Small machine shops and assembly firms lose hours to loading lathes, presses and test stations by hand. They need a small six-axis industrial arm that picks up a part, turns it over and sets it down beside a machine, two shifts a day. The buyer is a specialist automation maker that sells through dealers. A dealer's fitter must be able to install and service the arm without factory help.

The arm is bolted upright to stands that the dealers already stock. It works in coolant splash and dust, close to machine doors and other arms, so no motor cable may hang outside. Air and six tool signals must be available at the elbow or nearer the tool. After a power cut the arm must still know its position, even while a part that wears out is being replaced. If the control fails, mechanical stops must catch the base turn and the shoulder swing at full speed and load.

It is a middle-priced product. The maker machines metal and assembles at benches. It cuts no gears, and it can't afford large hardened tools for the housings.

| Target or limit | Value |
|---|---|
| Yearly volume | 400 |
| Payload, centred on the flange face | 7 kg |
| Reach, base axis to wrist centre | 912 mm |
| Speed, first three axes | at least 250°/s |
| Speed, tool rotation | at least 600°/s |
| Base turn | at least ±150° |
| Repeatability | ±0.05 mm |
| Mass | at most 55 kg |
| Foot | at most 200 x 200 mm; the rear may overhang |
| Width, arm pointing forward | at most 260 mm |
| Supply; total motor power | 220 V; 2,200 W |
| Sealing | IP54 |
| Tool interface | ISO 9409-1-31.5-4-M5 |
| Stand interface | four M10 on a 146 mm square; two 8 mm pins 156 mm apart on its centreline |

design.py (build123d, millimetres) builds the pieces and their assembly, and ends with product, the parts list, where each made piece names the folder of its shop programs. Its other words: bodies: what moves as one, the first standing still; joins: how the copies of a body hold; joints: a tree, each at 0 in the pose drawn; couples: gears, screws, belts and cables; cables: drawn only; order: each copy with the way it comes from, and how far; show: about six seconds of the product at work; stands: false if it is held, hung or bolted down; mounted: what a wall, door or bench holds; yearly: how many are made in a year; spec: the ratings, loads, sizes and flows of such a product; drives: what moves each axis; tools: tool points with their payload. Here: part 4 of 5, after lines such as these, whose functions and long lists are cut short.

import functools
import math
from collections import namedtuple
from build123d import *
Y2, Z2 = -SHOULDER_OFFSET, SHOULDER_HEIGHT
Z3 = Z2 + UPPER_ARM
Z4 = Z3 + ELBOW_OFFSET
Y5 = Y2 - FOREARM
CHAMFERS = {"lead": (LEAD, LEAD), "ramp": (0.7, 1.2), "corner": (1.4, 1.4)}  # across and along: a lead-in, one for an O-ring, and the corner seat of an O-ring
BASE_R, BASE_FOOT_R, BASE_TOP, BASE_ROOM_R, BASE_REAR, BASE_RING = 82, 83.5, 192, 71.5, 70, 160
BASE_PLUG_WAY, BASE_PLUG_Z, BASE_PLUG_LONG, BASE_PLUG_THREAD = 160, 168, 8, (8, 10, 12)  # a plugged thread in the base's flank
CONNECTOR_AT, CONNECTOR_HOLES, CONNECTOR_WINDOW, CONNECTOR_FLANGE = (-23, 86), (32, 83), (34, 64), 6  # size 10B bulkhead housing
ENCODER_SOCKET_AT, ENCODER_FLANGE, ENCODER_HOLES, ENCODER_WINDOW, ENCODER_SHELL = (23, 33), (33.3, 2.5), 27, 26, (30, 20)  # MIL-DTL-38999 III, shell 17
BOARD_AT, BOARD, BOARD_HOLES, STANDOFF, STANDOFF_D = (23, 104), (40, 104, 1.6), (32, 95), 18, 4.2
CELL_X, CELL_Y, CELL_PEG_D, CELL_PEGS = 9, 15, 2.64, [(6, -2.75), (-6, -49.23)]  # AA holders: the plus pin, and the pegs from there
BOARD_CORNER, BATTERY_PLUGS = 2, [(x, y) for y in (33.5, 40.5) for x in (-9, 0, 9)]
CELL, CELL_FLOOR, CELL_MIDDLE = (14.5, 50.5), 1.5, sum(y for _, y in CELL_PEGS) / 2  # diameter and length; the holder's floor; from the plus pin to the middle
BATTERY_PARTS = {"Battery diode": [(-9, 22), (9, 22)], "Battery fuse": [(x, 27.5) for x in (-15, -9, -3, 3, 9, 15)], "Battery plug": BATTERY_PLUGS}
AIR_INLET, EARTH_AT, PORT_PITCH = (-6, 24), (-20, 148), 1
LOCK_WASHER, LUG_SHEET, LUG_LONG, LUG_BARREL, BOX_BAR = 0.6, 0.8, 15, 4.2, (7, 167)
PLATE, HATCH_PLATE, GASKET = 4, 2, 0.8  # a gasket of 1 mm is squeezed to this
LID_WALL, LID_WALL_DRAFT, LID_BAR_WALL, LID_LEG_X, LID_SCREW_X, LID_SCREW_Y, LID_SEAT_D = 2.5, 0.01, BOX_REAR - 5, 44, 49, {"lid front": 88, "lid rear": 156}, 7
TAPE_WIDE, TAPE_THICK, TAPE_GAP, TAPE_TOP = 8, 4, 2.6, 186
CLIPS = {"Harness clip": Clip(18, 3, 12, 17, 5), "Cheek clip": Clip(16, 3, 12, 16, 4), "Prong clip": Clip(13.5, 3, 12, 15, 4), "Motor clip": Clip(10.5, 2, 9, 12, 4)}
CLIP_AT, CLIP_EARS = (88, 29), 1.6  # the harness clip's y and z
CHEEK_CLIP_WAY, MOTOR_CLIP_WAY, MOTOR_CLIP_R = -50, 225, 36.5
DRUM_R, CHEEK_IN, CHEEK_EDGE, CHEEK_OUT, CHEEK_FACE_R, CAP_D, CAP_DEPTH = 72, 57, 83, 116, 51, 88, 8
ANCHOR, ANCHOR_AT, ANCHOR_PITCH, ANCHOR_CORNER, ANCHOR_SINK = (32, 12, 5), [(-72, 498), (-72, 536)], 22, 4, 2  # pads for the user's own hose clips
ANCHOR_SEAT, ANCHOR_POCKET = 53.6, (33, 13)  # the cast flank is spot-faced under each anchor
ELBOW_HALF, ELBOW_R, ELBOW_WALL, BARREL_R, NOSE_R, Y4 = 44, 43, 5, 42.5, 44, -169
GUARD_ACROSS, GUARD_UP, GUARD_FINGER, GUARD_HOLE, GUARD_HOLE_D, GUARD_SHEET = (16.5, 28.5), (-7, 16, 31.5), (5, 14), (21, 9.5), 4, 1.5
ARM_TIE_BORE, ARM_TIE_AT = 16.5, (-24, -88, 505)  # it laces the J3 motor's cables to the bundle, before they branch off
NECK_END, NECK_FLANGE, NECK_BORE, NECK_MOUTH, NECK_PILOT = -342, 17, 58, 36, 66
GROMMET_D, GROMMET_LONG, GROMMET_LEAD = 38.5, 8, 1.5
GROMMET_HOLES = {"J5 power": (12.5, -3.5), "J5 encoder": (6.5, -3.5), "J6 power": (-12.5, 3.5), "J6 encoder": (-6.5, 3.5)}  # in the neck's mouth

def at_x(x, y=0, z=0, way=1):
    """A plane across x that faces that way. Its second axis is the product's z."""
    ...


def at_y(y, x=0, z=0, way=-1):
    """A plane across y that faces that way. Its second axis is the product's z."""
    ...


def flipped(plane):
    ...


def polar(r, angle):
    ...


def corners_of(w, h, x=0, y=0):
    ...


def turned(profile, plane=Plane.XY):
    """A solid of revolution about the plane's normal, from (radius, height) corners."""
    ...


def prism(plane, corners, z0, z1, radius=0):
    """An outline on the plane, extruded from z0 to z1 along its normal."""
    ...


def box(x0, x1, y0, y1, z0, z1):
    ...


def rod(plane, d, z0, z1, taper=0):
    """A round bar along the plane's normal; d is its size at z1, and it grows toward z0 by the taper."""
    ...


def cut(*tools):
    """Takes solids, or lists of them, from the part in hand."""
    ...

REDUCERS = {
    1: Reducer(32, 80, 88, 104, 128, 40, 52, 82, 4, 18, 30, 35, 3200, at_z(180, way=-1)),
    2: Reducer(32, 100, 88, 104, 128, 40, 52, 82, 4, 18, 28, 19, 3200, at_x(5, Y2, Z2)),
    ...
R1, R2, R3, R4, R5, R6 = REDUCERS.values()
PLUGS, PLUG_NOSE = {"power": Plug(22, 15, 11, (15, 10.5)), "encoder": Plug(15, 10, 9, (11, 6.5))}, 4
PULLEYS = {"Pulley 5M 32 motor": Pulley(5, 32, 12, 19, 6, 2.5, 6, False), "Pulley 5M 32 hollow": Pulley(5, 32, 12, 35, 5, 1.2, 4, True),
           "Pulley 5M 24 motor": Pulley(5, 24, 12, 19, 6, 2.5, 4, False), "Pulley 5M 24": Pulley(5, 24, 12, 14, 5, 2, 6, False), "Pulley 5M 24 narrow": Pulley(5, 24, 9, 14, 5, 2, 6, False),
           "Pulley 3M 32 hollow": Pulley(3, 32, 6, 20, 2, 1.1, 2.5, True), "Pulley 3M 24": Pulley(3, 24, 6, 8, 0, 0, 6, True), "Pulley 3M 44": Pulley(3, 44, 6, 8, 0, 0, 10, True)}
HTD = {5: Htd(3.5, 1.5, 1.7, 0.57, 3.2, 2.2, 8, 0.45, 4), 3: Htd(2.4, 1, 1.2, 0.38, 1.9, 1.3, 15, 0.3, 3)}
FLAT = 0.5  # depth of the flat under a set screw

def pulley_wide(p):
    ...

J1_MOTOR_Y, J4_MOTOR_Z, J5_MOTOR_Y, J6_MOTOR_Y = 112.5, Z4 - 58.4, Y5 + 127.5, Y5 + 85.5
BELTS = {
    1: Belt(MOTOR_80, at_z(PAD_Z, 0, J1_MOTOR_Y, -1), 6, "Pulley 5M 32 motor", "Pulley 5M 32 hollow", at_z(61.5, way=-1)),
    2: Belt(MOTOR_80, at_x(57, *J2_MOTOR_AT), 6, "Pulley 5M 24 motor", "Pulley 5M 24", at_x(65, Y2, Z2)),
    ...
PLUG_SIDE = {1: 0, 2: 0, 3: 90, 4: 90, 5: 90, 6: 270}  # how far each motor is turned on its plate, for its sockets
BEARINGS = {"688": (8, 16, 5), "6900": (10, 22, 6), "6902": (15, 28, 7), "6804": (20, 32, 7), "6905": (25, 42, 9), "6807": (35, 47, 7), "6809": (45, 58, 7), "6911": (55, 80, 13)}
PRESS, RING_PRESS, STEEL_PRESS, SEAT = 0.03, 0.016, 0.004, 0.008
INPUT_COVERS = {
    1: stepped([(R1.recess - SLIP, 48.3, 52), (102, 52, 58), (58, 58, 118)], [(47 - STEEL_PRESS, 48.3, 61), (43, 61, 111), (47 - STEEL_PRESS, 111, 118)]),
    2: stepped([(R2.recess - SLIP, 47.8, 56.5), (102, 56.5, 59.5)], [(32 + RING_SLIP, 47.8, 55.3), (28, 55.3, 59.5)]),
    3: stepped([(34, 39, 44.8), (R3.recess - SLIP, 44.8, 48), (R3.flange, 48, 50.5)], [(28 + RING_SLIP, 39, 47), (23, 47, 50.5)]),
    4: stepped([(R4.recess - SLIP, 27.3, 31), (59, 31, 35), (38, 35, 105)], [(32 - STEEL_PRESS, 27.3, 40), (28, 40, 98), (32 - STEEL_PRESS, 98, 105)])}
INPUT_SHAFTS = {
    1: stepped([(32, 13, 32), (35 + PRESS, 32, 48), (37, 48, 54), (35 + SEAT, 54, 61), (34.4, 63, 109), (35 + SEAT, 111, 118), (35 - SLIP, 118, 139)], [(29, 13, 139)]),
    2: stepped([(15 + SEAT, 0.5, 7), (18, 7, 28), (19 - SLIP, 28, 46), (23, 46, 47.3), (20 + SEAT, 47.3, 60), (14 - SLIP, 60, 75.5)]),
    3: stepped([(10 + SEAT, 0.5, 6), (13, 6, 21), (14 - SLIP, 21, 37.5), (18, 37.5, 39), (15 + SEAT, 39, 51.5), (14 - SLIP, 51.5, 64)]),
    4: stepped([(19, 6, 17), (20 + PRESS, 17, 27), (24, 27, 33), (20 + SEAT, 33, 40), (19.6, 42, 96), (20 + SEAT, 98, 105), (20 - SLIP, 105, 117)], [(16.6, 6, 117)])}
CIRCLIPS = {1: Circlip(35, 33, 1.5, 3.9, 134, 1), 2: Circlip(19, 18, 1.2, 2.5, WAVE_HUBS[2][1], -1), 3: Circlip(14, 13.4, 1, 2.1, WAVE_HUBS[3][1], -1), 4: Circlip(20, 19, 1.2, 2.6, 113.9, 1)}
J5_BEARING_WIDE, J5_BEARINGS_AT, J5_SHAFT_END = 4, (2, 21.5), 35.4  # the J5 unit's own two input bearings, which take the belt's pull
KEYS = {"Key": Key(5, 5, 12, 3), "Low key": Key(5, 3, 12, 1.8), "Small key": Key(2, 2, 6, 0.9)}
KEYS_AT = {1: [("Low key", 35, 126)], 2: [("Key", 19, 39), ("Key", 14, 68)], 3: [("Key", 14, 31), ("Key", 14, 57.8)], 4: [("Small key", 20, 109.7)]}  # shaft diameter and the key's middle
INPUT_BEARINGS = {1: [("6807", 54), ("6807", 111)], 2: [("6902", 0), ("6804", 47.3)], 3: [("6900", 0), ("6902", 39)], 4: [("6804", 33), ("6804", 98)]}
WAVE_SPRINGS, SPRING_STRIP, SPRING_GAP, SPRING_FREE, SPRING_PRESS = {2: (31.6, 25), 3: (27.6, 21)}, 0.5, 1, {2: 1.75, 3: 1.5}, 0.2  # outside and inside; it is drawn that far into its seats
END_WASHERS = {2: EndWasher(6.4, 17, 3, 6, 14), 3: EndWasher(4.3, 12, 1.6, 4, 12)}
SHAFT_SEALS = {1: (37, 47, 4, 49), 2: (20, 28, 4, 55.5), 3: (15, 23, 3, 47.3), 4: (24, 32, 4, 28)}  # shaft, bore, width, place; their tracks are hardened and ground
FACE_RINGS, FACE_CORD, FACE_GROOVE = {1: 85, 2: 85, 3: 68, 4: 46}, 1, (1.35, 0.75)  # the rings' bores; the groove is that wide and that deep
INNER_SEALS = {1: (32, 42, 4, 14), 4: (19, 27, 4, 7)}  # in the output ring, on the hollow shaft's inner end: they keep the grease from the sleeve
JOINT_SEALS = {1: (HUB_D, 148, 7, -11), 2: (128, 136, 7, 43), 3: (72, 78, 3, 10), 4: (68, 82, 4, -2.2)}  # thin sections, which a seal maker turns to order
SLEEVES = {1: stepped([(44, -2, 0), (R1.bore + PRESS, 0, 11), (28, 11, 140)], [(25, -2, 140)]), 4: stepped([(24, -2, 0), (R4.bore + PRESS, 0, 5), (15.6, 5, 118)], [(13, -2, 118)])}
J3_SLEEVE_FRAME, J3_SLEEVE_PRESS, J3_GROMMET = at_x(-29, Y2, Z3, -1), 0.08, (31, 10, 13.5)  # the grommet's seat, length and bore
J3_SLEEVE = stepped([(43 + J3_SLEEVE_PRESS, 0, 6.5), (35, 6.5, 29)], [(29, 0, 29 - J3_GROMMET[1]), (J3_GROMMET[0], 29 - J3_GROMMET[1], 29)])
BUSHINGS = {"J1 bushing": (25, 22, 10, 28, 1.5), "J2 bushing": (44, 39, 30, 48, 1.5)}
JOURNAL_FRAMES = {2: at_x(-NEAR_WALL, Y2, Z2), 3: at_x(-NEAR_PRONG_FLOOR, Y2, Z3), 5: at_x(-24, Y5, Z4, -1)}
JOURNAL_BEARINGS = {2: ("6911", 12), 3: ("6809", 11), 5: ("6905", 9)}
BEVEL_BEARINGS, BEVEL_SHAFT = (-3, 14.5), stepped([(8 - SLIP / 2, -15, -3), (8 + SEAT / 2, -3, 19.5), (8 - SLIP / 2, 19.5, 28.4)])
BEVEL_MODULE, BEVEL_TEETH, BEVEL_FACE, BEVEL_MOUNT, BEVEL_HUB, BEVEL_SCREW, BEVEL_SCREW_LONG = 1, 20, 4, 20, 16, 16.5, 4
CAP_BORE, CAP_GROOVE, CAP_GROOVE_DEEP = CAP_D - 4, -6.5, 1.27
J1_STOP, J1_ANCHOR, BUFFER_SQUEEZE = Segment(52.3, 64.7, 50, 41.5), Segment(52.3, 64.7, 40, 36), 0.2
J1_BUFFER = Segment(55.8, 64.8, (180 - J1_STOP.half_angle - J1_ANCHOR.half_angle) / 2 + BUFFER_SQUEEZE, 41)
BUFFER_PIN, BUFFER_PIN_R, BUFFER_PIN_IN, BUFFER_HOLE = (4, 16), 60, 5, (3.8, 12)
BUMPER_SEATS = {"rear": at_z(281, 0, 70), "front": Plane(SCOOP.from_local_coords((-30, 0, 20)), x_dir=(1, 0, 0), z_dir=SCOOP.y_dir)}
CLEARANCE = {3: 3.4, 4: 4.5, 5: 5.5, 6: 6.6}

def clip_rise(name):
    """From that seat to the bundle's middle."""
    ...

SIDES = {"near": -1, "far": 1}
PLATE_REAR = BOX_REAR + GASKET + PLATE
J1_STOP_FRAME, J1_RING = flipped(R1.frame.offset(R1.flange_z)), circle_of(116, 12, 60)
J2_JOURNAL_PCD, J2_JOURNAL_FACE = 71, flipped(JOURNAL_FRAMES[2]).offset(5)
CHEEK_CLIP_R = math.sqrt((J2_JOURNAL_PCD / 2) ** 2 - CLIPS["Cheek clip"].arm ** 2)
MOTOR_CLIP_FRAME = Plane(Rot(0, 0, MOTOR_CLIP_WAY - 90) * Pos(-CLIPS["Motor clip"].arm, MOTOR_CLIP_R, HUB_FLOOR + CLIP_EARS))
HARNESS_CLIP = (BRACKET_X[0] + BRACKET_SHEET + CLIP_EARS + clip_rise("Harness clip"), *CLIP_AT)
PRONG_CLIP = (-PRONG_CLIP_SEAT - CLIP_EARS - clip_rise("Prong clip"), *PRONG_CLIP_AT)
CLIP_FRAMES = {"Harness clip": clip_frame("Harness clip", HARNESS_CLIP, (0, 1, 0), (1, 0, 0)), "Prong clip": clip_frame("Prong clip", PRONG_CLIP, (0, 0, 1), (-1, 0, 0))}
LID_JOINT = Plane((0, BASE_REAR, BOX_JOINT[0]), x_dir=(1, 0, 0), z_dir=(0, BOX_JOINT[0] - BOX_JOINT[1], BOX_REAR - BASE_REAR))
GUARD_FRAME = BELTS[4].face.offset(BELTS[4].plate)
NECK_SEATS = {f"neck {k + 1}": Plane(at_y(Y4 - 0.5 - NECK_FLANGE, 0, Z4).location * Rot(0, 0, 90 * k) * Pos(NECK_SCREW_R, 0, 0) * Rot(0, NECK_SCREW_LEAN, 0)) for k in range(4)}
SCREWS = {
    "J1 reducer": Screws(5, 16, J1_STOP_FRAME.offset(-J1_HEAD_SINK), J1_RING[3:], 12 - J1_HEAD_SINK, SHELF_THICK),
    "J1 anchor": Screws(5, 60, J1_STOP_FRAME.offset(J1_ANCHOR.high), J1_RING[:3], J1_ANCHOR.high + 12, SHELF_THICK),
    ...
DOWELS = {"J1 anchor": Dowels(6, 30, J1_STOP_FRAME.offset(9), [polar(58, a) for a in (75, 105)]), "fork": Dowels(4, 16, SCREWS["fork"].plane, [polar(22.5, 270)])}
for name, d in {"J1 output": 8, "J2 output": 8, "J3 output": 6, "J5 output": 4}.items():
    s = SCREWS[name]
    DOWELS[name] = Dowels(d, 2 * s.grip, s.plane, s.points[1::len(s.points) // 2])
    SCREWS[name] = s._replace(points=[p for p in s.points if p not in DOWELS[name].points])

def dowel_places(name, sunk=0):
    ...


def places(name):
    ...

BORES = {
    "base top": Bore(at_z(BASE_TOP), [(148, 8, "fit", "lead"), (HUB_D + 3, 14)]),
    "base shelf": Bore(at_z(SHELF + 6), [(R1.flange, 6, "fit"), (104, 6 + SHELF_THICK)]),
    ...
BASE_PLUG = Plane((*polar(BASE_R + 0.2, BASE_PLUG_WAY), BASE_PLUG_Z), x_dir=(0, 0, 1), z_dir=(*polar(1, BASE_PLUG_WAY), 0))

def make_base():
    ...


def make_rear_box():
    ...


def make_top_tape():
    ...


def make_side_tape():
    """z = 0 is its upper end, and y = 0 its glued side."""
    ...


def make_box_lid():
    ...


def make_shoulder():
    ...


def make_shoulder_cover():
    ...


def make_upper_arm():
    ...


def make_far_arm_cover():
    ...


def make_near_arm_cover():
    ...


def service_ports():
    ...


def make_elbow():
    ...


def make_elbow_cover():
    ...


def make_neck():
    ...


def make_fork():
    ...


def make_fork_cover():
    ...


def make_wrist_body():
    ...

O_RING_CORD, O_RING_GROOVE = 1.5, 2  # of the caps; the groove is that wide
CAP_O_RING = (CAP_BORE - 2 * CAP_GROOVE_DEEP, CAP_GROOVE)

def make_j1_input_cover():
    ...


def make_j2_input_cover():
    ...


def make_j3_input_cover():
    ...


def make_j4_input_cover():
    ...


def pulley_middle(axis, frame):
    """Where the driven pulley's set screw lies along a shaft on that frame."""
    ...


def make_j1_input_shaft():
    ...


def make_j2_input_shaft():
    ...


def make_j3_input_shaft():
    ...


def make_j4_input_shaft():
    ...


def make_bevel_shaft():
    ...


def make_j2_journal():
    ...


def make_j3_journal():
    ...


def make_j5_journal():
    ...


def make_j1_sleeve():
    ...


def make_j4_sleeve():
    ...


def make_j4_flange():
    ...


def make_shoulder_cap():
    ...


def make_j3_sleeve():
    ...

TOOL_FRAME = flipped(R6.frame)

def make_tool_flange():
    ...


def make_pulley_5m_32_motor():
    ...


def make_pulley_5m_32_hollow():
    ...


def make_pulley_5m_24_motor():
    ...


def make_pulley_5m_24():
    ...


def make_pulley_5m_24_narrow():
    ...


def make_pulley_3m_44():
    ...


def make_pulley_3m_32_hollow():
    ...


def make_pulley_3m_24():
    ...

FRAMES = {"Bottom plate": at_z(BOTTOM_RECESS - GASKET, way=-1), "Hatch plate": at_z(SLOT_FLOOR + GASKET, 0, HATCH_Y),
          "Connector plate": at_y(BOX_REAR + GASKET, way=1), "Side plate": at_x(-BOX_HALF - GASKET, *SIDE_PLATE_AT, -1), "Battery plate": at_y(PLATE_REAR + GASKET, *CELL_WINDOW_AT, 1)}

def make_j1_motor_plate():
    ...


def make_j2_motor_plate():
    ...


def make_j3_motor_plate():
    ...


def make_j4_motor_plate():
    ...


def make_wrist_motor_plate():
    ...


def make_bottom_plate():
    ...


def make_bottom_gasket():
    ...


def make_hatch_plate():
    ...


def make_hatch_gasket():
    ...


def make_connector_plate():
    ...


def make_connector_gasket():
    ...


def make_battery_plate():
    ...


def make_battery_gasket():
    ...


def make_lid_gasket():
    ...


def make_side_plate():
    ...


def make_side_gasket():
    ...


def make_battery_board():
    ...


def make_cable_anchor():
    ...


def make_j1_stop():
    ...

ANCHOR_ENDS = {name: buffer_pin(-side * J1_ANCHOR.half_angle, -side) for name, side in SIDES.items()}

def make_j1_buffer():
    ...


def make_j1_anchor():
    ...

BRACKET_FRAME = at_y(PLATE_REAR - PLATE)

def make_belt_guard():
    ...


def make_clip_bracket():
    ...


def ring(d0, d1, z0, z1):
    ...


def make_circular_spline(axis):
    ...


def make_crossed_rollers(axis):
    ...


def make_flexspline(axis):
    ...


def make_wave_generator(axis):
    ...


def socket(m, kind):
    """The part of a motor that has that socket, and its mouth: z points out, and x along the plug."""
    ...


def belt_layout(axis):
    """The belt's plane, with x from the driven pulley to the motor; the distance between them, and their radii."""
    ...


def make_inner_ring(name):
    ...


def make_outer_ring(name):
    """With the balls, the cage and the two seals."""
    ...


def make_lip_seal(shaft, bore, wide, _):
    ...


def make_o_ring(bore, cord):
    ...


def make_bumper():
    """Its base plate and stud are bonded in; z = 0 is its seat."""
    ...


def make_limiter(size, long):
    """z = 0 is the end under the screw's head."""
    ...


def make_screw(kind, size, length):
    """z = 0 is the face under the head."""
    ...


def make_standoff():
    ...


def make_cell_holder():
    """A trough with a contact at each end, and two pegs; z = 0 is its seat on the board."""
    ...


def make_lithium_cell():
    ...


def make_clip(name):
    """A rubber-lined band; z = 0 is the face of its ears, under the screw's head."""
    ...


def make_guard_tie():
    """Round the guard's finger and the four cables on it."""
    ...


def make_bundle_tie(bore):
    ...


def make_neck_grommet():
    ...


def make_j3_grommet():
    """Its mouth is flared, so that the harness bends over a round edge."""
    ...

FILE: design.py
def make_bushing(name):
    """z = 0 is the face under its flange."""
    seat, bore, long, flange, high = BUSHINGS[name]
    with BuildPart() as part:
        add([ring(bore, seat + PRESS, -long, 0), ring(bore, flange, 0, high)])
        for face, radius in ((-1, (flange - bore) / 2 - 0.5), (0, (seat - bore) / 2 - 0.5)):
            fillet(part.faces().sort_by(Axis.Z)[face].inner_wires()[0].edges(), radius)
    return part.part


def make_earth_nut():
    with BuildPart() as part:
        with BuildSketch():
            RegularPolygon(4, 6, major_radius=False)
            Circle(2.5, mode=Mode.SUBTRACT)
        extrude(amount=4.7)
        add(turned([(0, 0), (4, 0), (4.7, 0.5), (4.7, 4.2), (4, 4.7), (0, 4.7)]), mode=Mode.INTERSECT)
    return part.part


def make_earth_lug():
    """A ring tongue, and the barrel that is crimped on the wire."""
    with BuildPart() as part:
        with BuildSketch():
            Circle(5)
            Rectangle(3, LUG_LONG - 1, align=(Align.CENTER, Align.MIN))
            Circle(2.65, mode=Mode.SUBTRACT)
        extrude(amount=LUG_SHEET)
        barrel_axis = at_y(0, 0, LUG_BARREL / 2 + 0.1, 1)
        add(rod(barrel_axis, LUG_BARREL, LUG_LONG - 7, LUG_LONG))
        cut(rod(barrel_axis, 2.5, LUG_LONG - 6, LUG_LONG))
    return part.part


CONNECTOR_HIGH, CONNECTOR_BACK, CAP_HIGH, PORT_THREAD = 29, 6, 26, 9


def make_main_connector():
    """A bulkhead housing with its insert and locking lever; z = 0 is the panel."""
    with BuildPart() as part:
        with BuildSketch():
            RectangleRounded(43, 93, 4)
            with GridLocations(*CONNECTOR_HOLES, 2, 2):
                Circle(CLEARANCE[4] / 2, mode=Mode.SUBTRACT)
        extrude(amount=CONNECTOR_FLANGE)
        add(prism(Plane.XY, corners_of(43, 73), CONNECTOR_FLANGE, CONNECTOR_HIGH, 5))
        with Locations(*[Plane((x, y, 16), z_dir=(1, 0, 0)) for x in (-22, 22) for y in (-24, 24)]):
            Cylinder(4, 5)
        add([box(s * 22.5, s * 24, -27, 27, 14, 24) for s in (1, -1)])
        cut(prism(Plane.XY, corners_of(*CONNECTOR_WINDOW), 0, CONNECTOR_BACK, 3))
        add(prism(Plane.XY, corners_of(30, 58), CONNECTOR_HIGH, CONNECTOR_HIGH + 14, 3))
    return part.part


def make_encoder_socket():
    """A keyed round socket on a square flange; z = 0 is the panel."""
    (wide, thick), (d, high) = ENCODER_FLANGE, ENCODER_SHELL
    with BuildPart() as part:
        with BuildSketch():
            RectangleRounded(wide, wide, 3)
            with GridLocations(ENCODER_HOLES, ENCODER_HOLES, 2, 2):
                Circle(CLEARANCE[3] / 2, mode=Mode.SUBTRACT)
        extrude(amount=thick)
        add(rod(Plane.XY, d, thick, high))
        cut(rod(Plane.XY, ENCODER_WINDOW, 0, CONNECTOR_BACK), rod(Plane.XY, d - 5, high - 8, high), box(-1.5, 1.5, 0, d / 2 - 1, high - 8, high))
    return part.part


def make_connector_cap():
    with BuildPart() as part:
        with BuildSketch():
            RectangleRounded(43, 72, 5)
        extrude(amount=CAP_HIGH)
        fillet(part.faces().sort_by(Axis.Z)[-1].edges(), 3)
        cut(prism(Plane.XY, corners_of(30 - PRESS, 58 - PRESS), 0, CAP_HIGH - 3, 3))
    return part.part


def make_port(high, bore):
    """A push-in air union or a signal socket, whose M8 thread runs through the wall; z = 0 is its seat."""
    with BuildPart() as part:
        with BuildSketch():
            RegularPolygon(6, 6, major_radius=False)
        extrude(amount=3)
        add([rod(Plane.XY, 9, 3, high), rod(Plane.XY, 8, -PORT_THREAD, 0)])
        cut(rod(Plane.XY, bore, high, -PORT_THREAD if bore < 5 else 1))
    return part.part


# ======================================================================== where each copy stands
# For each piece: the tag, body and place of its copies, in the order of their numbers.
COPIES = {}
LINKS = ["base", "shoulder", "upper arm", "elbow", "forearm", "wrist", "flange"]
JOINS = []


def stand(piece, body, place=Plane.XY, tag=None):
    COPIES.setdefault(piece, []).append((tag or piece, body, place.location if isinstance(place, Plane) else place))
    return f"{piece}-{len(COPIES[piece])}"


def where(piece):
    return [place for _, _, place in COPIES[piece]]


def named(*tags):
    return [f"{piece}-{k + 1}" for piece, copies in COPIES.items() for k, (tag, _, _) in enumerate(copies) if tag in tags]


def stand_bearing(name, tag, place, inside, outside):
    """inside and outside: the body and the copy that each ring is pressed on; a ring that floats has none."""
    for part, (body, host) in (("inner", inside), ("outer", outside)):
        ring_name = stand(f"Bearing {name} {part}", body, place, tag)
        JOINS.extend([[ring_name, host, "press"]] if host else [])


def stand_pulley(name, body, place, tag):
    """Its set screw bears on the key, or on a flat."""
    p = PULLEYS[name]
    stand(name, body, place, tag)
    stand(f"Set screw M{HTD[p.pitch].screw}x{p.screw_long}", body, place * Pos(p.bore / 2 + (p.proud or -FLAT) + p.screw_long, 0, pulley_wide(p) / 2) * Rot(0, 90, 0), f"{tag} screw")


for piece, body in {"Base": "base", "Rear box": "base", "Box lid": "base", "Shoulder": "shoulder", "Shoulder cover": "shoulder", "Upper arm": "upper arm", "Near arm cover": "upper arm",
                    "Far arm cover": "upper arm", "Elbow": "elbow", "Elbow cover": "elbow", "Neck": "forearm", "Fork": "forearm", "Wrist body": "wrist"}.items():
    stand(piece, body)
stand("Fork cover", "forearm", tag="far fork cover piece")
stand("Fork cover", "forearm", Pos(0, 0, 2 * Z4) * Rot(0, 180, 0), "near fork cover piece")
for name, side in SIDES.items():
    frame = at_x(side * CHEEK_OUT, Y2, Z2, side)
    o_ring = stand(f"O-ring {CAP_BORE}", "shoulder", frame.offset(CAP_GROOVE + O_RING_GROOVE / 2), f"{name} cap O-ring")
    JOINS += [[o_ring, host, "press"] for host in (stand("Shoulder cap", "shoulder", frame, f"{name} cap"), "Shoulder-1" if side < 0 else "Shoulder cover-1")]
for piece, frame in FRAMES.items():
    body = "shoulder" if piece == "Hatch plate" else "base"
    stand(piece, body, frame)
    stand(piece.replace("plate", "gasket"), body, frame.offset(-GASKET - 0.1))
stand("Main connector", "base", at_y(PLATE_REAR, *CONNECTOR_AT, 1))
JOINS.append([stand("Connector cap", "base", at_y(PLATE_REAR + CONNECTOR_HIGH, *CONNECTOR_AT, 1)), "Main connector-1", "press"])
stand("Air fitting", "base", at_y(PLATE_REAR, *AIR_INLET, 1), "air inlet")
stand("Air fitting", "elbow", service_ports()[0], "ports")
stand("Signal socket", "elbow", service_ports()[1], "ports")
stand("Earth washer", "base", at_y(PLATE_REAR, *EARTH_AT, 1))
stand("Earth washer", "base", at_y(PLATE_REAR + 1, *EARTH_AT, 1), "second washer")
# Inside the plate the earth screw is a stud, with its own lock washer, lug and nut
EARTH_STUD = Plane(at_y(PLATE_REAR - PLATE, *EARTH_AT).location * Rot(0, 0, 180))
stand("Earth lock washer", "base", EARTH_STUD)
stand("Earth lug", "base", EARTH_STUD.offset(LOCK_WASHER))
stand("Earth nut", "base", EARTH_STUD.offset(LOCK_WASHER + LUG_SHEET))
BOARD_FRAME = Plane(flipped(SCREWS["board"].plane).location * Rot(0, 0, 180))  # its plugs are at the bottom, by the encoder socket
stand("Battery board", "base", BOARD_FRAME)
for side in SIDES.values():
    cell_seat = BOARD_FRAME.location * Pos(side * CELL_X, CELL_Y + CELL_MIDDLE, BOARD[2])
    holder = stand("Cell holder", "base", cell_seat)
    JOINS += [[holder, "Battery board-1", "glue"], [stand("Lithium cell", "base", cell_seat * Pos(0, 0, CELL_FLOOR + CELL[0] / 2)), holder, "press"]]
for piece, spots in BATTERY_PARTS.items():  # these and the holders are soldered
    for x, y in spots:
        JOINS.append([stand(piece, "base", BOARD_FRAME.location * Pos(x, y, BOARD[2])), "Battery board-1", "glue"])
for place in places("board"):
    JOINS.append([stand("Standoff", "base", place.offset(-BOARD[2] - STANDOFF)), "Connector plate-1", "press"])
stand("Encoder socket", "base", at_y(PLATE_REAR, *ENCODER_SOCKET_AT, 1))
stand(f"Set screw M8x{BASE_PLUG_LONG}", "base", BASE_PLUG, "base plug")
stand("J1 stop", "base", J1_STOP_FRAME.location * Rot(0, 0, 180))
stand("J1 anchor", "base", J1_STOP_FRAME)
for name, side in SIDES.items():
    turn = Rot(0, 0, J1_ANCHOR.half_angle + J1_BUFFER.half_angle - BUFFER_SQUEEZE)
    buffer = stand("J1 buffer", "base", J1_STOP_FRAME.location * (turn if side < 0 else Pos(0, 0, J1_BUFFER.high) * Rot(0, 180, 0) * turn), f"{name} buffer")
    pin = stand("Dowel {}x{}".format(*BUFFER_PIN), "base", J1_STOP_FRAME.location * ANCHOR_ENDS[name].offset(BUFFER_PIN[1] - BUFFER_PIN_IN).location, f"{name} buffer pin")
    JOINS += [[pin, "J1 anchor-1", "press"], [buffer, pin, "press"]]
for name, seat in BUMPER_SEATS.items():
    stand("J2 bumper", "shoulder", seat, f"{name} bumper")
stand("Motor clip", "shoulder", MOTOR_CLIP_FRAME)
stand("Cheek clip", "shoulder", places("cheek clip")[0].location * Rot(0, 0, 90 - CHEEK_CLIP_WAY))
JOINS.append([stand("Guard tie", "elbow", GUARD_FRAME.offset(GUARD_HOLE[1])), stand("Belt guard", "elbow", GUARD_FRAME), "tie"])
JOINS.append([stand("Neck grommet", "forearm", at_y(NECK_END + GROMMET_LONG, 0, Z4)), "Neck-1", "press"])
stand("Upper arm tie", "upper arm", Pos(ARM_TIE_AT))
stand("Clip bracket", "base", BRACKET_FRAME)
stand("Harness clip", "base", CLIP_FRAMES["Harness clip"])
stand("Prong clip", "upper arm", CLIP_FRAMES["Prong clip"])
J1_SLEEVE_ENDS = [z for _, z in SLEEVES[1]]
for tag, place in (("upper bushing", flipped(R1.frame.offset(min(J1_SLEEVE_ENDS)))), ("lower bushing", R1.frame.offset(max(J1_SLEEVE_ENDS)))):
    JOINS.append([stand("J1 bushing", "shoulder", place, tag), "J1 sleeve-1", "press"])
JOINS.append([stand("J2 bushing", "shoulder", J2_JOURNAL_FACE), "J2 journal-1", "press"])
JOINS.append([stand("J3 sleeve", "elbow", J3_SLEEVE_FRAME), "Elbow-1", "press"])
JOINS.append([stand("J3 grommet", "elbow", J3_SLEEVE_FRAME.offset(max(z for _, z in J3_SLEEVE))), "J3 sleeve-1", "press"])
stand("Lid gasket", "base", LID_JOINT.offset(-0.1))
JOINS.append([stand("Top tape", "base", tag="tape"), "Box lid-1", "glue"])
for side in SIDES.values():
    JOINS.append([stand("Side tape", "base", Pos(side * LID_SCREW_X, BASE_REAR + TAPE_GAP + 0.25, TAPE_TOP - TAPE_WIDE), "side tape"), "Box lid-1", "glue"])
for y, z in ANCHOR_AT:
    stand("Cable anchor", "upper arm", at_x(-ANCHOR_SEAT, y, z, -1))
stand("J4 flange", "forearm", R4.frame)
stand("Tool flange", "flange", TOOL_FRAME)

HOUSINGS = {1: "Base-1", 2: "Upper arm-1", 3: "Elbow-1", 4: "Elbow-1"}
for k, r in REDUCERS.items():
    fixed, moving, spinning = LINKS[k - 1], LINKS[k], f"J{k} input"
    for part, body in (("circular spline", fixed), ("crossed rollers", fixed), ("flexspline", moving), ("wave generator", spinning)):
        stand(f"J{k} {part}", body, r.frame, None if body == spinning and k in INPUT_SHAFTS else f"J{k} reducer unit")
    if k in INPUT_COVERS:
        cover, shaft = stand(f"J{k} input cover", fixed, r.frame), stand(f"J{k} input shaft", spinning, r.frame)
        for n, (name, z) in enumerate(INPUT_BEARINGS[k]):
            stand_bearing(name, f"J{k} bearing {n + 1}", r.frame.offset(z), (spinning, shaft), (fixed, None if k in WAVE_SPRINGS else cover) if z else (moving, f"J{k} flexspline-1"))
        JOINS.append([stand(f"J{k} shaft seal", fixed, flipped(r.frame.offset(sum(SHAFT_SEALS[k][2:])))), cover, "press"])  # its lip faces the grease
        JOINS.append([stand(f"J{k} joint seal", moving if k in (2, 3) else fixed, r.frame.offset(JOINT_SEALS[k][3])), HOUSINGS[k], "press"])
        stand(f"O-ring {FACE_RINGS[k]}", fixed, r.frame.offset(r.length - FACE_GROOVE[1] / 2), f"J{k} O-ring")
    if k in WAVE_SPRINGS:
        name, z = INPUT_BEARINGS[k][1]
        stand(f"J{k} wave spring", fixed, r.frame.offset(z + BEARINGS[name][2] + SPRING_GAP / 2))
        stand(f"J{k} end washer", spinning, flipped(r.frame))
    if k in SLEEVES:
        JOINS.append([stand(f"J{k} sleeve", moving, r.frame), f"J{k} flexspline-1", "press"])
        JOINS.append([f"J{k} input shaft-1", f"J{k} wave generator-1", "press"])
        JOINS.append([stand(f"J{k} inner seal", moving, r.frame.offset(INNER_SEALS[k][3])), f"J{k} flexspline-1", "press"])
    if k in CIRCLIPS:
        c = CIRCLIPS[k]
        stand(f"J{k} circlip", spinning, r.frame.offset(min(c.face, c.face + c.way * c.thick)).location * Rot(0, 0, 180))
    for name, d, z in KEYS_AT.get(k, []):
        stand(name, spinning, r.frame.location * Pos(d / 2 - KEYS[name].deep, 0, z), f"J{k} keys")
CORNER_RING = CHAMFERS["corner"][0] * (1 - math.sqrt(0.5))  # from the seat's two square faces to the middle of the cord
stand(f"O-ring {R2.recess}", "shoulder", BORES["far cheek"].plane.offset(-BORES["far cheek"].steps[0][1] - CORNER_RING), "cheek O-ring")
for z in J5_BEARINGS_AT:
    stand("J5 input bearing", "J5 input", R5.frame.offset(z), "J5 reducer unit")

DOWEL_HOSTS = {"J1 anchor": "J1 circular spline", "J1 output": "J1 flexspline", "J2 output": "J2 flexspline", "J3 output": "J3 flexspline", "fork": "Fork", "J5 output": "J5 flexspline"}
for name, host in DOWEL_HOSTS.items():
    for place in dowel_places(name):
        JOINS.append([stand(f"Dowel {DOWELS[name].d}x{DOWELS[name].length}", COPIES[host][0][1], place, f"{name} dowels"), f"{host}-1", "glue" if name == "J5 output" else "press"])

for k, frame in JOURNAL_FRAMES.items():
    name, z = JOURNAL_BEARINGS[k]
    body, other = ("wrist", ("forearm", "Fork-1")) if k == 5 else (LINKS[k - 1], (LINKS[k], HOUSINGS[k]))
    shaft = stand(f"J{k} journal", body, frame)
    stand_bearing(name, f"J{k} support bearing", frame.offset(z), (body, shaft if k == 5 else None), other)
stand("Bevel shaft", "bevel shaft", JOURNAL_FRAMES[5])
for n, z in enumerate(BEVEL_BEARINGS):
    stand_bearing("688", f"bevel bearing {n + 1}", JOURNAL_FRAMES[5].offset(z), ("bevel shaft", "Bevel shaft-1"), ("wrist", "J5 journal-1"))
MITRE_TURN = 180 / BEVEL_TEETH  # the J6 input shaft stands half a tooth on
COPIES["J6 wave generator"] = [("J6 reducer unit", "J6 input", R6.frame.location * Rot(0, 0, MITRE_TURN))]
for tag, body, place in (("first gear", "bevel shaft", at_x(0, Y5, Z4, -1).location), ("second gear", "J6 input", at_y(Y5, 0, Z4, 1).location * Rot(0, 0, MITRE_TURN) * Rot(180, 0, 0))):
    stand("Mitre gear", body, place, tag)
    stand("Shim pack", body, place * Pos(0, 0, BEVEL_MOUNT), f"{tag} shims")
    stand(f"Set screw M3x{BEVEL_SCREW_LONG}", body, place * Pos(4 - FLAT + BEVEL_SCREW_LONG, 0, BEVEL_SCREW) * Rot(0, 90, 0), f"{tag} screw")

MOUTHS = {}

for k, b in BELTS.items():
    fixed, place = LINKS[min(k, 5) - 1], b.face.location * Rot(0, 0, PLUG_SIDE[k])
    parts = {part: stand(f"Motor {b.motor.watts} W {part}", f"J{k} rotor" if part == "rotor" else fixed, place, f"J{k} motor unit") for part in ("stator", "brake", "encoder", "rotor")}
    for kind in PLUGS:
        part, mouth = socket(b.motor, kind)
        MOUTHS[f"J{k} {kind}"] = Plane(place * mouth.location)
        JOINS.append([stand(f"{kind.title()} plug", fixed, MOUTHS[f"J{k} {kind}"], f"J{k} {kind} plug"), parts[part], "press"])
    stand(f"J{k} motor plate" if k < 5 else "Wrist motor plate", fixed, b.face, f"J{k} motor plate")
    stand(f"J{k} belt", fixed, belt_layout(k)[0])
    # the two pulleys have their flanges on opposite sides of the belt
    inner = b.face.to_local_coords(b.seat.origin).Z
    stand_pulley(b.driver, f"J{k} rotor", place * Pos(0, 0, inner), f"J{k} driver")
    frame = JOURNAL_FRAMES[5] if k == 6 else REDUCERS[k].frame
    outer = pulley_middle(k, frame) + pulley_wide(PULLEYS[b.driven]) / 2
    stand_pulley(b.driven, "bevel shaft" if k == 6 else f"J{k} input", frame.location * Pos(0, 0, outer) * Rot(180, 0, 0), f"J{k} driven")

# The link that each set of screws rides on; those that are not named are on the base.
SCREW_BODIES = {
    "shoulder": ["J1 output", "motor clip", "cheek clip", "J2 reducer", "J2 cover", "J2 plate", "J2 motor", "J2 journal", "hatch", "shoulder cover"],
    "upper arm": ["J2 output", "J3 reducer", "J3 cover", "J3 plate", "J3 motor", "J3 journal", "near cover", "far cover", "near skirt", "far skirt", "anchors", "prong clip"],
    "elbow": ["J3 output", "J4 reducer", "J4 cover", "J4 plate", "guard", "J4 motor", "elbow cover"],
    "forearm": ["J4 output", *NECK_SEATS, "fork", "J5 reducer", "J5 plate", "J6 plate", "J5 motor", "J6 motor", "near fork cover", "far fork cover"],
    "wrist": ["J5 output", "J5 journal", "J6 reducer"], "flange": ["J6 output"], **{f"J{k} input": [f"J{k} shaft end"] for k in END_WASHERS}}
SCREW_KINDS = {}
for name, s in SCREWS.items():
    piece = f"{'Screw' if s.kind == 'ISO4762' else 'Button screw'} M{s.size}x{s.length}"
    SCREW_KINDS[piece] = (s.kind, s.size, s.length)
    for place in places(name):
        stand(piece, next((body for body, names in SCREW_BODIES.items() if name in names), "base"), place, f"{name} screws")

# The screws of each moulded cover
COVER_SCREWS = {"Box lid": [*LID_SCREW_Y], "Elbow cover": ["elbow cover"], **{f"{name.title()} arm cover": [f"{name} cover", f"{name} skirt"] for name in SIDES},
                **{f"{name} fork cover piece": [f"{name} fork cover"] for name in SIDES}}
LIMITER_KINDS = {}
for cover, names in COVER_SCREWS.items():
    for name in names:
        s = SCREWS[name]
        piece, body = f"Limiter M{s.size}x{s.grip:g}", next((body for body, sets in SCREW_BODIES.items() if name in sets), "base")
        LIMITER_KINDS[piece] = (s.size, s.grip)
        JOINS += [[stand(piece, body, place, f"{name} limiters"), *named(cover), "press"] for place in places(name)]


def screws(piece):
    screw = make_screw(*SCREW_KINDS[piece])
    return [place * screw for place in where(piece)]


def copies(piece, shape):
    return [place * shape for place in where(piece)]


# ======================================================================== electrics
# The cabinet holds the controller, the fuses, six drives with their overload trips, and the two-channel stop circuit, which takes the torque off and drops the brakes.
# The arm works behind a guard whose door is in that circuit. Through the main connector (30 of its 36 contacts, and earth) come:
#   220 V three-phase from drives 1 to 6, 4.4 A (13 A peak) for J1 and J2, 2.8 A (8.5 A) for J3, 1 A (3 A) for J4 to J6: one power cable a motor
#   24 V, 0.4 A a brake, from each drive's brake output: two more cores in that motor's power cable
#   protective earth: from the connector to the stud on its plate, and a core in each power cable, which earths the link that the motor is in
# Through the encoder socket (50 of its 55 contacts, with six shields and the batteries' twelve) come:
#   5 V, 0.12 A an encoder, and its RS-485 pair, from each drive: one shielded encoder cable a motor
#   24 V, 1.5 A and six signals for the user's tool: the signal cable to the socket on the elbow
# On the battery board each 3.6 V cell feeds a common track through its own diode, which leaves about 3.3 V; the cells' minus ends share a second track.
# From there each encoder gets its 0.1 mA through its own fuse and a two-core lead, to that cable's battery contacts in the encoder socket.
# Air at 5 bar has its own union beside the encoder socket, and one tube to the elbow.
# Each cable: its diameter, and its lane in the tight round bundles of J1, J2 and J3. All are torsion cables, for 360 degrees a metre,
# and are clipped untwisted with each joint in the middle of its range.
HARNESS = {
    "J2 power": (7, (-5.6, -2)),
    "J2 encoder": (4, (-2.9, -6.8)),
    "J3 power": (6, (3.8, 5.2), (2.6, 4.7)),
    "J3 encoder": (4, (7.3, 1.6), (-2.3, 6)),
    "J4 power": (5, (0.3, -2.9), (4, -4.3), (2.4, -3.9)),
    "J5 power": (5, (-1.5, 6.8), (5.9, 0.3), (4.6, 0.6)),
    "J6 power": (5, (-5.7, 4), (-4, -4.3), (-0.4, 0.5)),
    "J4 encoder": (4, (1.2, -7.4), (0, -6.4), (-2, -4.7)),
    "J5 encoder": (4, (4.8, -5.7), (-0.1, -2.1), (2.3, 4.5)),
    "J6 encoder": (4, (3.5, 0.2), (-1.5, 1.8), (-1.7, 4.8)),
    "air": (4, (-1.2, 2.3), (-6.4, -0.5), (-4.8, -1.8)),
    "signal": (4, (7.1, -2.4), (-5.4, 3.4), (-4.6, 2.2))}
BEND = 3.1  # diameters
# The bundles' middle lines: body, corner, the radius of the bend there, and which of the three lanes the cables have.
# J1: the harness lies in a loose turn on the bottom plate before it rises. 600 or more are free between its clips, for 170 degrees each way.
J1_LOOP_R, J1_LOOP_BEND, J1_LOOP_END, J1_LOOP_Z = 48, 23.5, 120, (CLIP_AT[1], 27, 22, 22, 26, 15.5, 15)
J1_LOOP = [(polar(J1_LOOP_R / math.cos(math.radians(30)), a), J1_LOOP_R - 4) for a in range(180, 361, 60)]
J1_LOOP += [(polar(J1_LOOP_R * math.sqrt(2), J1_LOOP_END - 45), J1_LOOP_BEND), (polar(J1_LOOP_R, J1_LOOP_END), J1_LOOP_BEND), ((0, 0), J1_LOOP_BEND)]
J1_ROUTE = [("base", (HARNESS_CLIP[0], CLIP_AT[0] + 12, CLIP_AT[1]), 0, 0), ("base", (HARNESS_CLIP[0], CLIP_AT[0] - 17, CLIP_AT[1]), 40, 0),
            *(("base", (*at, z), radius, 0) for (at, radius), z in zip(J1_LOOP, J1_LOOP_Z)), ("shoulder", (0, 0, 170), 0, 0)]
# J2: 390 are free between the cheek's clip and the prong's, and 320 to the J3 motor's plugs, for 105 degrees each way.
# J3: the harness makes a whole turn under the near cover, in two layers. 450 or more are free between the prong's clip and the grommet, for 118 degrees each way.
CHEEK_OUT_WAY, CHEEK_BUNDLE = Vector(0, *polar(1, CHEEK_CLIP_WAY)), J2_JOURNAL_FACE.offset(CLIP_EARS + clip_rise("Cheek clip")).origin
J3_LOOP_X, J3_LOOP_Y, J3_LOOP_Z, J3_LOOP_BEND = (-71, -87.5), (Y2 - 24, Y2 + 28, Y2 + 34), (636, Z3 + 30), 22
ARM_ROUTE = [("shoulder", CHEEK_BUNDLE + CHEEK_OUT_WAY * (CHEEK_CLIP_R + 12), 0, 1), ("shoulder", CHEEK_BUNDLE, 24, 1), ("upper arm", (ARM_TIE_AT[0], Y2, Z2), 24, 1),
             ("upper arm", (*ARM_TIE_AT[:2], ARM_TIE_AT[2] - 40), 60, 1), ("upper arm", ARM_TIE_AT, 0, 1),
             ("upper arm", (*ARM_TIE_AT[:2], 572), 30, 2), ("upper arm", (-64, -102, 628), 30, 2), ("upper arm", (*PRONG_CLIP[:2], PRONG_CLIP[2] - 22), 40, 2),
             ("upper arm", (*PRONG_CLIP[:2], PRONG_CLIP[2] + 14), 40, 2), ("upper arm", (J3_LOOP_X[0], J3_LOOP_Y[0], J3_LOOP_Z[1]), J3_LOOP_BEND, 2),
             ("upper arm", (J3_LOOP_X[0], J3_LOOP_Y[1], J3_LOOP_Z[1]), J3_LOOP_BEND, 2), ("upper arm", (J3_LOOP_X[0], J3_LOOP_Y[1], Z3 - 30), 60, 2),
             ("upper arm", (J3_LOOP_X[1], J3_LOOP_Y[2], 680), 60, 2), ("upper arm", (J3_LOOP_X[1], J3_LOOP_Y[2], J3_LOOP_Z[0]), J3_LOOP_BEND, 2),
             ("upper arm", (J3_LOOP_X[1], J3_LOOP_Y[2] - 47, J3_LOOP_Z[0]), J3_LOOP_BEND, 2), ("elbow", (J3_LOOP_X[1], Y2, Z3), 26, 2), ("elbow", (-47, Y2, Z3), 0, 2)]
J3_BRANCH = 5  # the J3 motor's cables leave after so many corners
# J4: the wrist's four cables lie in two loose turns in the neck. 500 are free between the guard's tie and the neck's grommet, for 180 degrees each way.
# The coil's radius at each sixth of a turn; each cable's lane in the sleeve, and how much wider it bends behind it.
J4_COIL, J4_COIL_STEP = (12, 22, *[25] * 9, 21), 10.5
J4_LANES, J4_LOOP_DEEP, J4_LOOP_BEND = {"J5 power": (3, -1.4, 0.7), "J5 encoder": (1.3, 2.7, 2.9), "J6 power": (-1.8, -2.8, -3.3), "J6 encoder": (-2.5, 1.5, -0.3)}, 17, 18.5


def in_bundle(name, route, count=None):
    """One cable's corners along a route: it keeps its lane, and bends about the same centres as the bundle. The lanes' first axis starts along x."""
    points, corners, across = [Vector(p) for _, p, _, _ in route], [], Vector(1, 0, 0)
    ways = [(b - a).normalized() for a, b in zip(points, points[1:])]
    for (body, _, radius, lanes), p, u, v in list(zip(route, points, ways[:1] + ways, ways + ways[-1:]))[:count]:
        a, b = HARNESS[name][1 + lanes]
        lane, mitre = across * a + u.cross(across) * b, (u + v).normalized()
        inward = (v - u * u.dot(v)).normalized() if radius else Vector()
        corners.append((body, *(p + lane - u * (lane.dot(mitre) / u.dot(mitre))), radius - lane.dot(inward)))
        across -= mitre * (2 * across.dot(mitre))
    return corners


def side_by_side(name, places_across):
    """A cable's distance from the middle of a flat run, in which the cables keep the order of those places."""
    order = sorted(places_across, key=places_across.get)
    return sum(HARNESS[n][0] + 0.2 for n in order[:order.index(name)]) + HARNESS[name][0] / 2 - sum(HARNESS[n][0] + 0.2 for n in order) / 2


def cable(d, corners, finish="black rubber"):
    """A cable along straight runs between (body, x, y, z) corners, bent round each of them as tightly as it may be, or at the radius that follows."""
    points = [Vector(*c[1:4]) for c in corners]
    ways = [(b - a).normalized() for a, b in zip(points, points[1:])]
    through = [(corners[0][0], points[0], ways[0])]
    for (body, _, _, _, *radius), p, u, v in zip(corners[1:], points[1:], ways, ways[1:]):
        half = math.radians(u.get_angle(v)) / 2
        reach = (sum(radius) or BEND * d) * math.tan(half)
        if half > 0.5:
            through += [(body, p - u * reach, u), (body, p + (v - u).normalized() * reach * math.tan(half / 2), (u + v).normalized()), (body, p + v * reach, v)]
        else:
            through += [(body, p - u * reach, u), (body, p + v * reach, v)] if reach > 0.3 else [(body, p, u)]
    through.append((corners[-1][0], points[-1], ways[-1]))
    return {"d": d, "finish": finish, "through": [[body, [round(c, 2) for c in p], [round(c, 3) for c in way]] for body, p, way in through]}


def lead_out(name, way, aside=0, high=0.5):
    """Where a cable leaves its plug that way: aside from the middle of that face, and at that share of its height."""
    mouth, p, way = MOUTHS[name], PLUGS[name.split()[1]], Vector(way)
    half = (p.long if abs(way.dot(mouth.x_dir)) > 0.5 else p.wide) / 2
    return mouth.origin + way * half + Vector(aside or (0, 0, 0)) + mouth.z_dir * high * p.high


INSERT_Y = PLATE_REAR + CONNECTOR_BACK
IN_BASE = {name: in_bundle(name, J1_ROUTE) for name in HARNESS}


def from_plate(name):
    """From its connector down the rear box, to the harness clip."""
    _, x, _, z, _ = IN_BASE[name][0]
    if name == "air":
        return [("base", AIR_INLET[0], y, AIR_INLET[1]) for y in (PLATE_REAR - PORT_THREAD, 150)]
    if "power" in name:
        rank = sorted((n for n in HARNESS if "power" in n), key=lambda n: IN_BASE[n][0][3])
        lower = name in rank[:2]
        x = CONNECTOR_AT[0] - 3 + side_by_side(name, {n: IN_BASE[n][0][1] for n in (rank[:2] if lower else rank[2:])})
        y, top, floor = (163, CONNECTOR_AT[1] - 18, 20) if lower else (156, CONNECTOR_AT[1] - 4, 32)
        return [("base", x, INSERT_Y, top), ("base", x, y, top), ("base", x, y, floor), ("base", x, 130, floor)]
    x, z = ENCODER_SOCKET_AT[0] + x - HARNESS_CLIP[0], ENCODER_SOCKET_AT[1] + z - HARNESS_CLIP[2]
    return [("base", x - 2, y, z - 1) for y in (INSERT_Y, 156)]


def harness_corners(name):
    """From the connector plate through J1, the near cheek and the hollow joints, to where the cable ends."""
    d, power, axis = HARNESS[name][0], "power" in name, int(name[1]) if name[0] == "J" else 0
    way = from_plate(name) + IN_BASE[name]
    _, u, v, *_ = way[-1]
    if axis == 2:  # over the encoder to the plugs under the hatch, which are pushed on when the motor is in
        held = MOTOR_CLIP_FRAME.from_local_coords((CLIPS["Motor clip"].arm + (2 if power else -3.5), 0, clip_rise("Motor clip")))
        end, (x, y, top) = lead_out(name, (-1, 0, 0)), (-52, -44, 279) if power else (-44, -49, 279)
        return way + [("shoulder", u, v, held.Z + 1), ("shoulder", *held), ("shoulder", x, y, held.Z + 4.5), ("shoulder", x, y, top), ("shoulder", x - 4 * power, end.Y, end.Z), ("shoulder", *end)]
    # it lies flat under the J2 motor, and is round again in the cheek's clip
    w = side_by_side(name, {n: IN_BASE[n][-1][2] for n in HARNESS if n[:2] != "J2"})
    way += [("shoulder", u, v, 200.5 + 0.45 * u), ("shoulder", -66, w, 205), ("shoulder", -76, w - 14, 278)] + in_bundle(name, ARM_ROUTE, J3_BRANCH if axis == 3 else None)
    if axis == 3:
        x, y, z = lead_out(name, (0, 0, -1))
        return way + [("upper arm", way[-1][1], y, 545), ("upper arm", way[-1][1], y, 572), ("upper arm", x, y, z - 16), ("upper arm", x, y, z)]
    _, _, y, z, _ = way[-1]
    if not axis:
        port = service_ports()[name == "signal"].offset(-PORT_THREAD).origin
        return way + [("elbow", -26, y, z), ("elbow", -27, port.Y, Z4 + 12), ("elbow", port.X, port.Y, Z4 + 28.5), ("elbow", *port)]
    if axis == 4:
        end = lead_out(name, (-1, 0, 0), (0, -7.5 if power else 0, 0))
        return way + [("elbow", -32, y, z), ("elbow", -13, end.Y, end.Z), ("elbow", *end)]
    # past the guard, in a loop behind the J4 pulley, and through the hollow shaft
    side = 1 if axis == 5 else -1
    a, b, wider = J4_LANES[name]
    x, level = -GUARD_ACROSS[0] - GUARD_SHEET - (2.5 if power else 6.9), J4_MOTOR_Z + GUARD_UP[2] - 5 - side * d / 2
    mouth = R4.frame.origin.Y + max(z for _, z in SLEEVES[4])
    turn, radius = mouth + J4_LOOP_DEEP + wider, J4_LOOP_BEND + wider
    way += [("elbow", x, y, z), ("elbow", x, GUARD_FRAME.origin.Y - 4, level), ("elbow", x, turn, level, radius), ("elbow", a, turn, Z4 + b, radius), ("elbow", a, mouth - 8, Z4 + b), ("forearm", a, Y4 - 3, Z4 + b)]
    for k, r in enumerate(J4_COIL):
        u, v = polar(r, math.degrees(math.atan2(b, a)) + 60 * k)
        way.append(("forearm", u, Y4 - 20 - J4_COIL_STEP * k, Z4 + v))
    # the slack behind the J5 motor lets either motor be plugged outside the fork
    a, b = GROMMET_HOLES[name]
    end, x, y = lead_out(name, (-side, 0, 0), (0, -5 if power else 0, 0), 0.7 if power else 0.3), -26.3 * side, -357.5 if power else -356
    return way + [("forearm", a, NECK_END + GROMMET_LONG + 6, Z4 + b), ("forearm", a, y, Z4 + b), ("forearm", a, y, end.Z), ("forearm", x, y, end.Z), ("forearm", x, end.Y, end.Z), ("forearm", *end)]


cables = [cable(d, harness_corners(name), "blue plastic" if name == "air" else "orange rubber" if d > 4 else "black rubber") for name, (d, *_) in HARNESS.items()]
# The J1 motor's two cables are plugged under the lid, after the plate is on.
x, y, z = lead_out("J1 power", (0, 0, -1))
cables.append(cable(7, [("base", *p) for p in ((-35, INSERT_Y, 100), (-35, 170, 100), (x, y, 100), (x, y, z))], "orange rubber"))
(x, y, z), (a, b) = lead_out("J1 encoder", (0, 0, -1)), ENCODER_SOCKET_AT
cables.append(cable(4, [("base", *p) for p in ((a - 8, INSERT_Y, b + 6), (a - 8, 162, b + 6), (-5, 157, 56), (-5, 157, 95), (x, 155, 112), (x, y, z - 9), (x, y, z))]))
x, y, z = EARTH_STUD.from_local_coords((0, LUG_LONG - 6, LOCK_WASHER + LUG_BARREL / 2 + 0.1))
cables.append(cable(2.5, [("base", x, y, z), ("base", x, y, 112), ("base", x, INSERT_Y, 112)], "green rubber"))
for k, (x, y) in enumerate(BATTERY_PLUGS):
    start, aside = BOARD_FRAME.from_local_coords((x, y, BOARD[2] + 6)), 2.2 * (k < 3)
    x, z, _ = Vector(*ENCODER_SOCKET_AT) + Vector(*polar(11.3, 90 - 2.4 * x + 10 * (k // 3 - 0.5)))
    cables.append(cable(1.6, [("base", *start), ("base", start.X, 173, start.Z), ("base", start.X + aside, 173, start.Z - 7), ("base", x, 173, z), ("base", x, INSERT_Y, z)], "red rubber"))

if __name__ == "__main__":
    assembly = Compound(children=[
        where("Base")[0] * make_base(),  # Base-1
        where("Rear box")[0] * make_rear_box(),  # Rear box-1
        where("Box lid")[0] * make_box_lid(),  # Box lid-1
        where("Shoulder")[0] * make_shoulder(),  # Shoulder-1
        where("Shoulder cover")[0] * make_shoulder_cover(),  # Shoulder cover-1
        where("Upper arm")[0] * make_upper_arm(),  # Upper arm-1
        where("Near arm cover")[0] * make_near_arm_cover(),  # Near arm cover-1
        where("Far arm cover")[0] * make_far_arm_cover(),  # Far arm cover-1
        where("Elbow")[0] * make_elbow(),  # Elbow-1
        where("Elbow cover")[0] * make_elbow_cover(),  # Elbow cover-1
        where("Neck")[0] * make_neck(),  # Neck-1
        where("Fork")[0] * make_fork(),  # Fork-1
        where("Wrist body")[0] * make_wrist_body(),  # Wrist body-1
        *copies("Fork cover", make_fork_cover()),  # Fork cover
        *copies("Shoulder cap", make_shoulder_cap()),  # Shoulder cap
        where("Bottom plate")[0] * make_bottom_plate(),  # Bottom plate-1
        where("Bottom gasket")[0] * make_bottom_gasket(),  # Bottom gasket-1
        where("Hatch plate")[0] * make_hatch_plate(),  # Hatch plate-1
        where("Hatch gasket")[0] * make_hatch_gasket(),  # Hatch gasket-1
        where("Connector plate")[0] * make_connector_plate(),  # Connector plate-1
        where("Connector gasket")[0] * make_connector_gasket(),  # Connector gasket-1
        where("Side plate")[0] * make_side_plate(),  # Side plate-1
        where("Side gasket")[0] * make_side_gasket(),  # Side gasket-1
        where("Battery board")[0] * make_battery_board(),  # Battery board-1
        where("J1 stop")[0] * make_j1_stop(),  # J1 stop-1
        where("J1 anchor")[0] * make_j1_anchor(),  # J1 anchor-1
        *copies("J1 buffer", make_j1_buffer()),  # J1 buffer
        where("Belt guard")[0] * make_belt_guard(),  # Belt guard-1
        where("Clip bracket")[0] * make_clip_bracket(),  # Clip bracket-1
        where("Battery plate")[0] * make_battery_plate(),  # Battery plate-1
        where("Battery gasket")[0] * make_battery_gasket(),  # Battery gasket-1
        where("Lid gasket")[0] * make_lid_gasket(),  # Lid gasket-1
        where("J3 sleeve")[0] * make_j3_sleeve(),  # J3 sleeve-1
        *copies("Cable anchor", make_cable_anchor()),  # Cable anchor
        where("J4 flange")[0] * make_j4_flange(),  # J4 flange-1
        where("Tool flange")[0] * make_tool_flange(),  # Tool flange-1
        where("J1 input cover")[0] * make_j1_input_cover(),  # J1 input cover-1
        where("J1 input shaft")[0] * make_j1_input_shaft(),  # J1 input shaft-1
        where("J1 sleeve")[0] * make_j1_sleeve(),  # J1 sleeve-1
        where("J2 input cover")[0] * make_j2_input_cover(),  # J2 input cover-1
        where("J2 input shaft")[0] * make_j2_input_shaft(),  # J2 input shaft-1
        where("J3 input cover")[0] * make_j3_input_cover(),  # J3 input cover-1
        where("J3 input shaft")[0] * make_j3_input_shaft(),  # J3 input shaft-1
        where("J4 input cover")[0] * make_j4_input_cover(),  # J4 input cover-1
        where("J4 input shaft")[0] * make_j4_input_shaft(),  # J4 input shaft-1
        where("J4 sleeve")[0] * make_j4_sleeve(),  # J4 sleeve-1
        where("J2 journal")[0] * make_j2_journal(),  # J2 journal-1
        where("J3 journal")[0] * make_j3_journal(),  # J3 journal-1
        where("J5 journal")[0] * make_j5_journal(),  # J5 journal-1
        where("Bevel shaft")[0] * make_bevel_shaft(),  # Bevel shaft-1
        where("J1 motor plate")[0] * make_j1_motor_plate(),  # J1 motor plate-1
        where("Pulley 5M 32 motor")[0] * make_pulley_5m_32_motor(),  # Pulley 5M 32 motor-1
        where("Pulley 5M 32 hollow")[0] * make_pulley_5m_32_hollow(),  # Pulley 5M 32 hollow-1
        where("J2 motor plate")[0] * make_j2_motor_plate(),  # J2 motor plate-1
        where("Pulley 5M 24 motor")[0] * make_pulley_5m_24_motor(),  # Pulley 5M 24 motor-1
        where("Pulley 5M 24")[0] * make_pulley_5m_24(),  # Pulley 5M 24-1
        *copies("Pulley 5M 24 narrow", make_pulley_5m_24_narrow()),  # Pulley 5M 24 narrow
        *copies("Pulley 3M 44", make_pulley_3m_44()),  # Pulley 3M 44
        where("J3 motor plate")[0] * make_j3_motor_plate(),  # J3 motor plate-1
        where("J4 motor plate")[0] * make_j4_motor_plate(),  # J4 motor plate-1
        *copies("Pulley 3M 24", make_pulley_3m_24()),  # Pulley 3M 24
        where("Pulley 3M 32 hollow")[0] * make_pulley_3m_32_hollow(),  # Pulley 3M 32 hollow-1
        *copies("Wrist motor plate", make_wrist_motor_plate()),  # Wrist motor plate
        *copies("O-ring 84", make_o_ring(CAP_O_RING[0], O_RING_CORD)),  # O-ring 84
        where("Main connector")[0] * make_main_connector(),  # Main connector-1
        where("Connector cap")[0] * make_connector_cap(),  # Connector cap-1
        where("Encoder socket")[0] * make_encoder_socket(),  # Encoder socket-1
        *copies("Air fitting", make_port(8, 4)),  # Air fitting
        where("Signal socket")[0] * make_port(7, 6),  # Signal socket-1
        *copies("Earth washer", ring(5.3, 10, 0, 1)),  # Earth washer
        where("Earth lock washer")[0] * ring(5.3, 10, 0, LOCK_WASHER),  # Earth lock washer-1
        where("Earth lug")[0] * make_earth_lug(),  # Earth lug-1
        where("Earth nut")[0] * make_earth_nut(),  # Earth nut-1
        *copies("Standoff", make_standoff()),  # Standoff
        *copies("Cell holder", make_cell_holder()),  # Cell holder
        *copies("Lithium cell", make_lithium_cell()),  # Lithium cell
        *copies("Battery diode", prism(Plane.XY, corners_of(3.7, 1.6), 0, 1.2)),  # Battery diode
        *copies("Battery fuse", prism(Plane.XY, corners_of(3.2, 1.6), 0, 0.8)),  # Battery fuse
        *copies("Battery plug", prism(Plane.XY, corners_of(6, 5), 0, 6)),  # Battery plug
        where("Harness clip")[0] * make_clip("Harness clip"),  # Harness clip-1
        where("Cheek clip")[0] * make_clip("Cheek clip"),  # Cheek clip-1
        where("Motor clip")[0] * make_clip("Motor clip"),  # Motor clip-1
        where("Guard tie")[0] * make_guard_tie(),  # Guard tie-1
        where("Upper arm tie")[0] * make_bundle_tie(ARM_TIE_BORE),  # Upper arm tie-1
        where("Prong clip")[0] * make_clip("Prong clip"),  # Prong clip-1
        where("Neck grommet")[0] * make_neck_grommet(),  # Neck grommet-1
        *copies("J2 bumper", make_bumper()),  # J2 bumper
        where("J3 grommet")[0] * make_j3_grommet(),  # J3 grommet-1
        *copies("J1 bushing", make_bushing("J1 bushing")),  # J1 bushing
        where("J2 bushing")[0] * make_bushing("J2 bushing"),  # J2 bushing-1
        where("Top tape")[0] * make_top_tape(),  # Top tape-1
        *copies("Side tape", make_side_tape()),  # Side tape
        *copies("Limiter M3x2.5", make_limiter(3, 2.5)),  # Limiter M3x2.5
        *copies("Limiter M4x3", make_limiter(4, 3)),  # Limiter M4x3
        *copies("Limiter M4x6", make_limiter(4, 6)),  # Limiter M4x6
        where("J1 circular spline")[0] * make_circular_spline(1),  # J1 circular spline-1
        where("J1 crossed rollers")[0] * make_crossed_rollers(1),  # J1 crossed rollers-1
        where("J1 flexspline")[0] * make_flexspline(1),  # J1 flexspline-1
        where("J1 wave generator")[0] * make_wave_generator(1),  # J1 wave generator-1
        *copies("Bearing 6807 inner", make_inner_ring("6807")),  # Bearing 6807 inner
        *copies("Bearing 6807 outer", make_outer_ring("6807")),  # Bearing 6807 outer
        where("J1 shaft seal")[0] * make_lip_seal(*SHAFT_SEALS[1]),  # J1 shaft seal-1
        where("J1 inner seal")[0] * make_lip_seal(*INNER_SEALS[1]),  # J1 inner seal-1
        where("J1 joint seal")[0] * make_lip_seal(*JOINT_SEALS[1]),  # J1 joint seal-1
        *copies("O-ring 85", make_o_ring(85, FACE_CORD)),  # O-ring 85
        where("O-ring 82")[0] * make_o_ring(R2.recess + 2 * CORNER_RING - FACE_CORD, FACE_CORD),  # O-ring 82-1
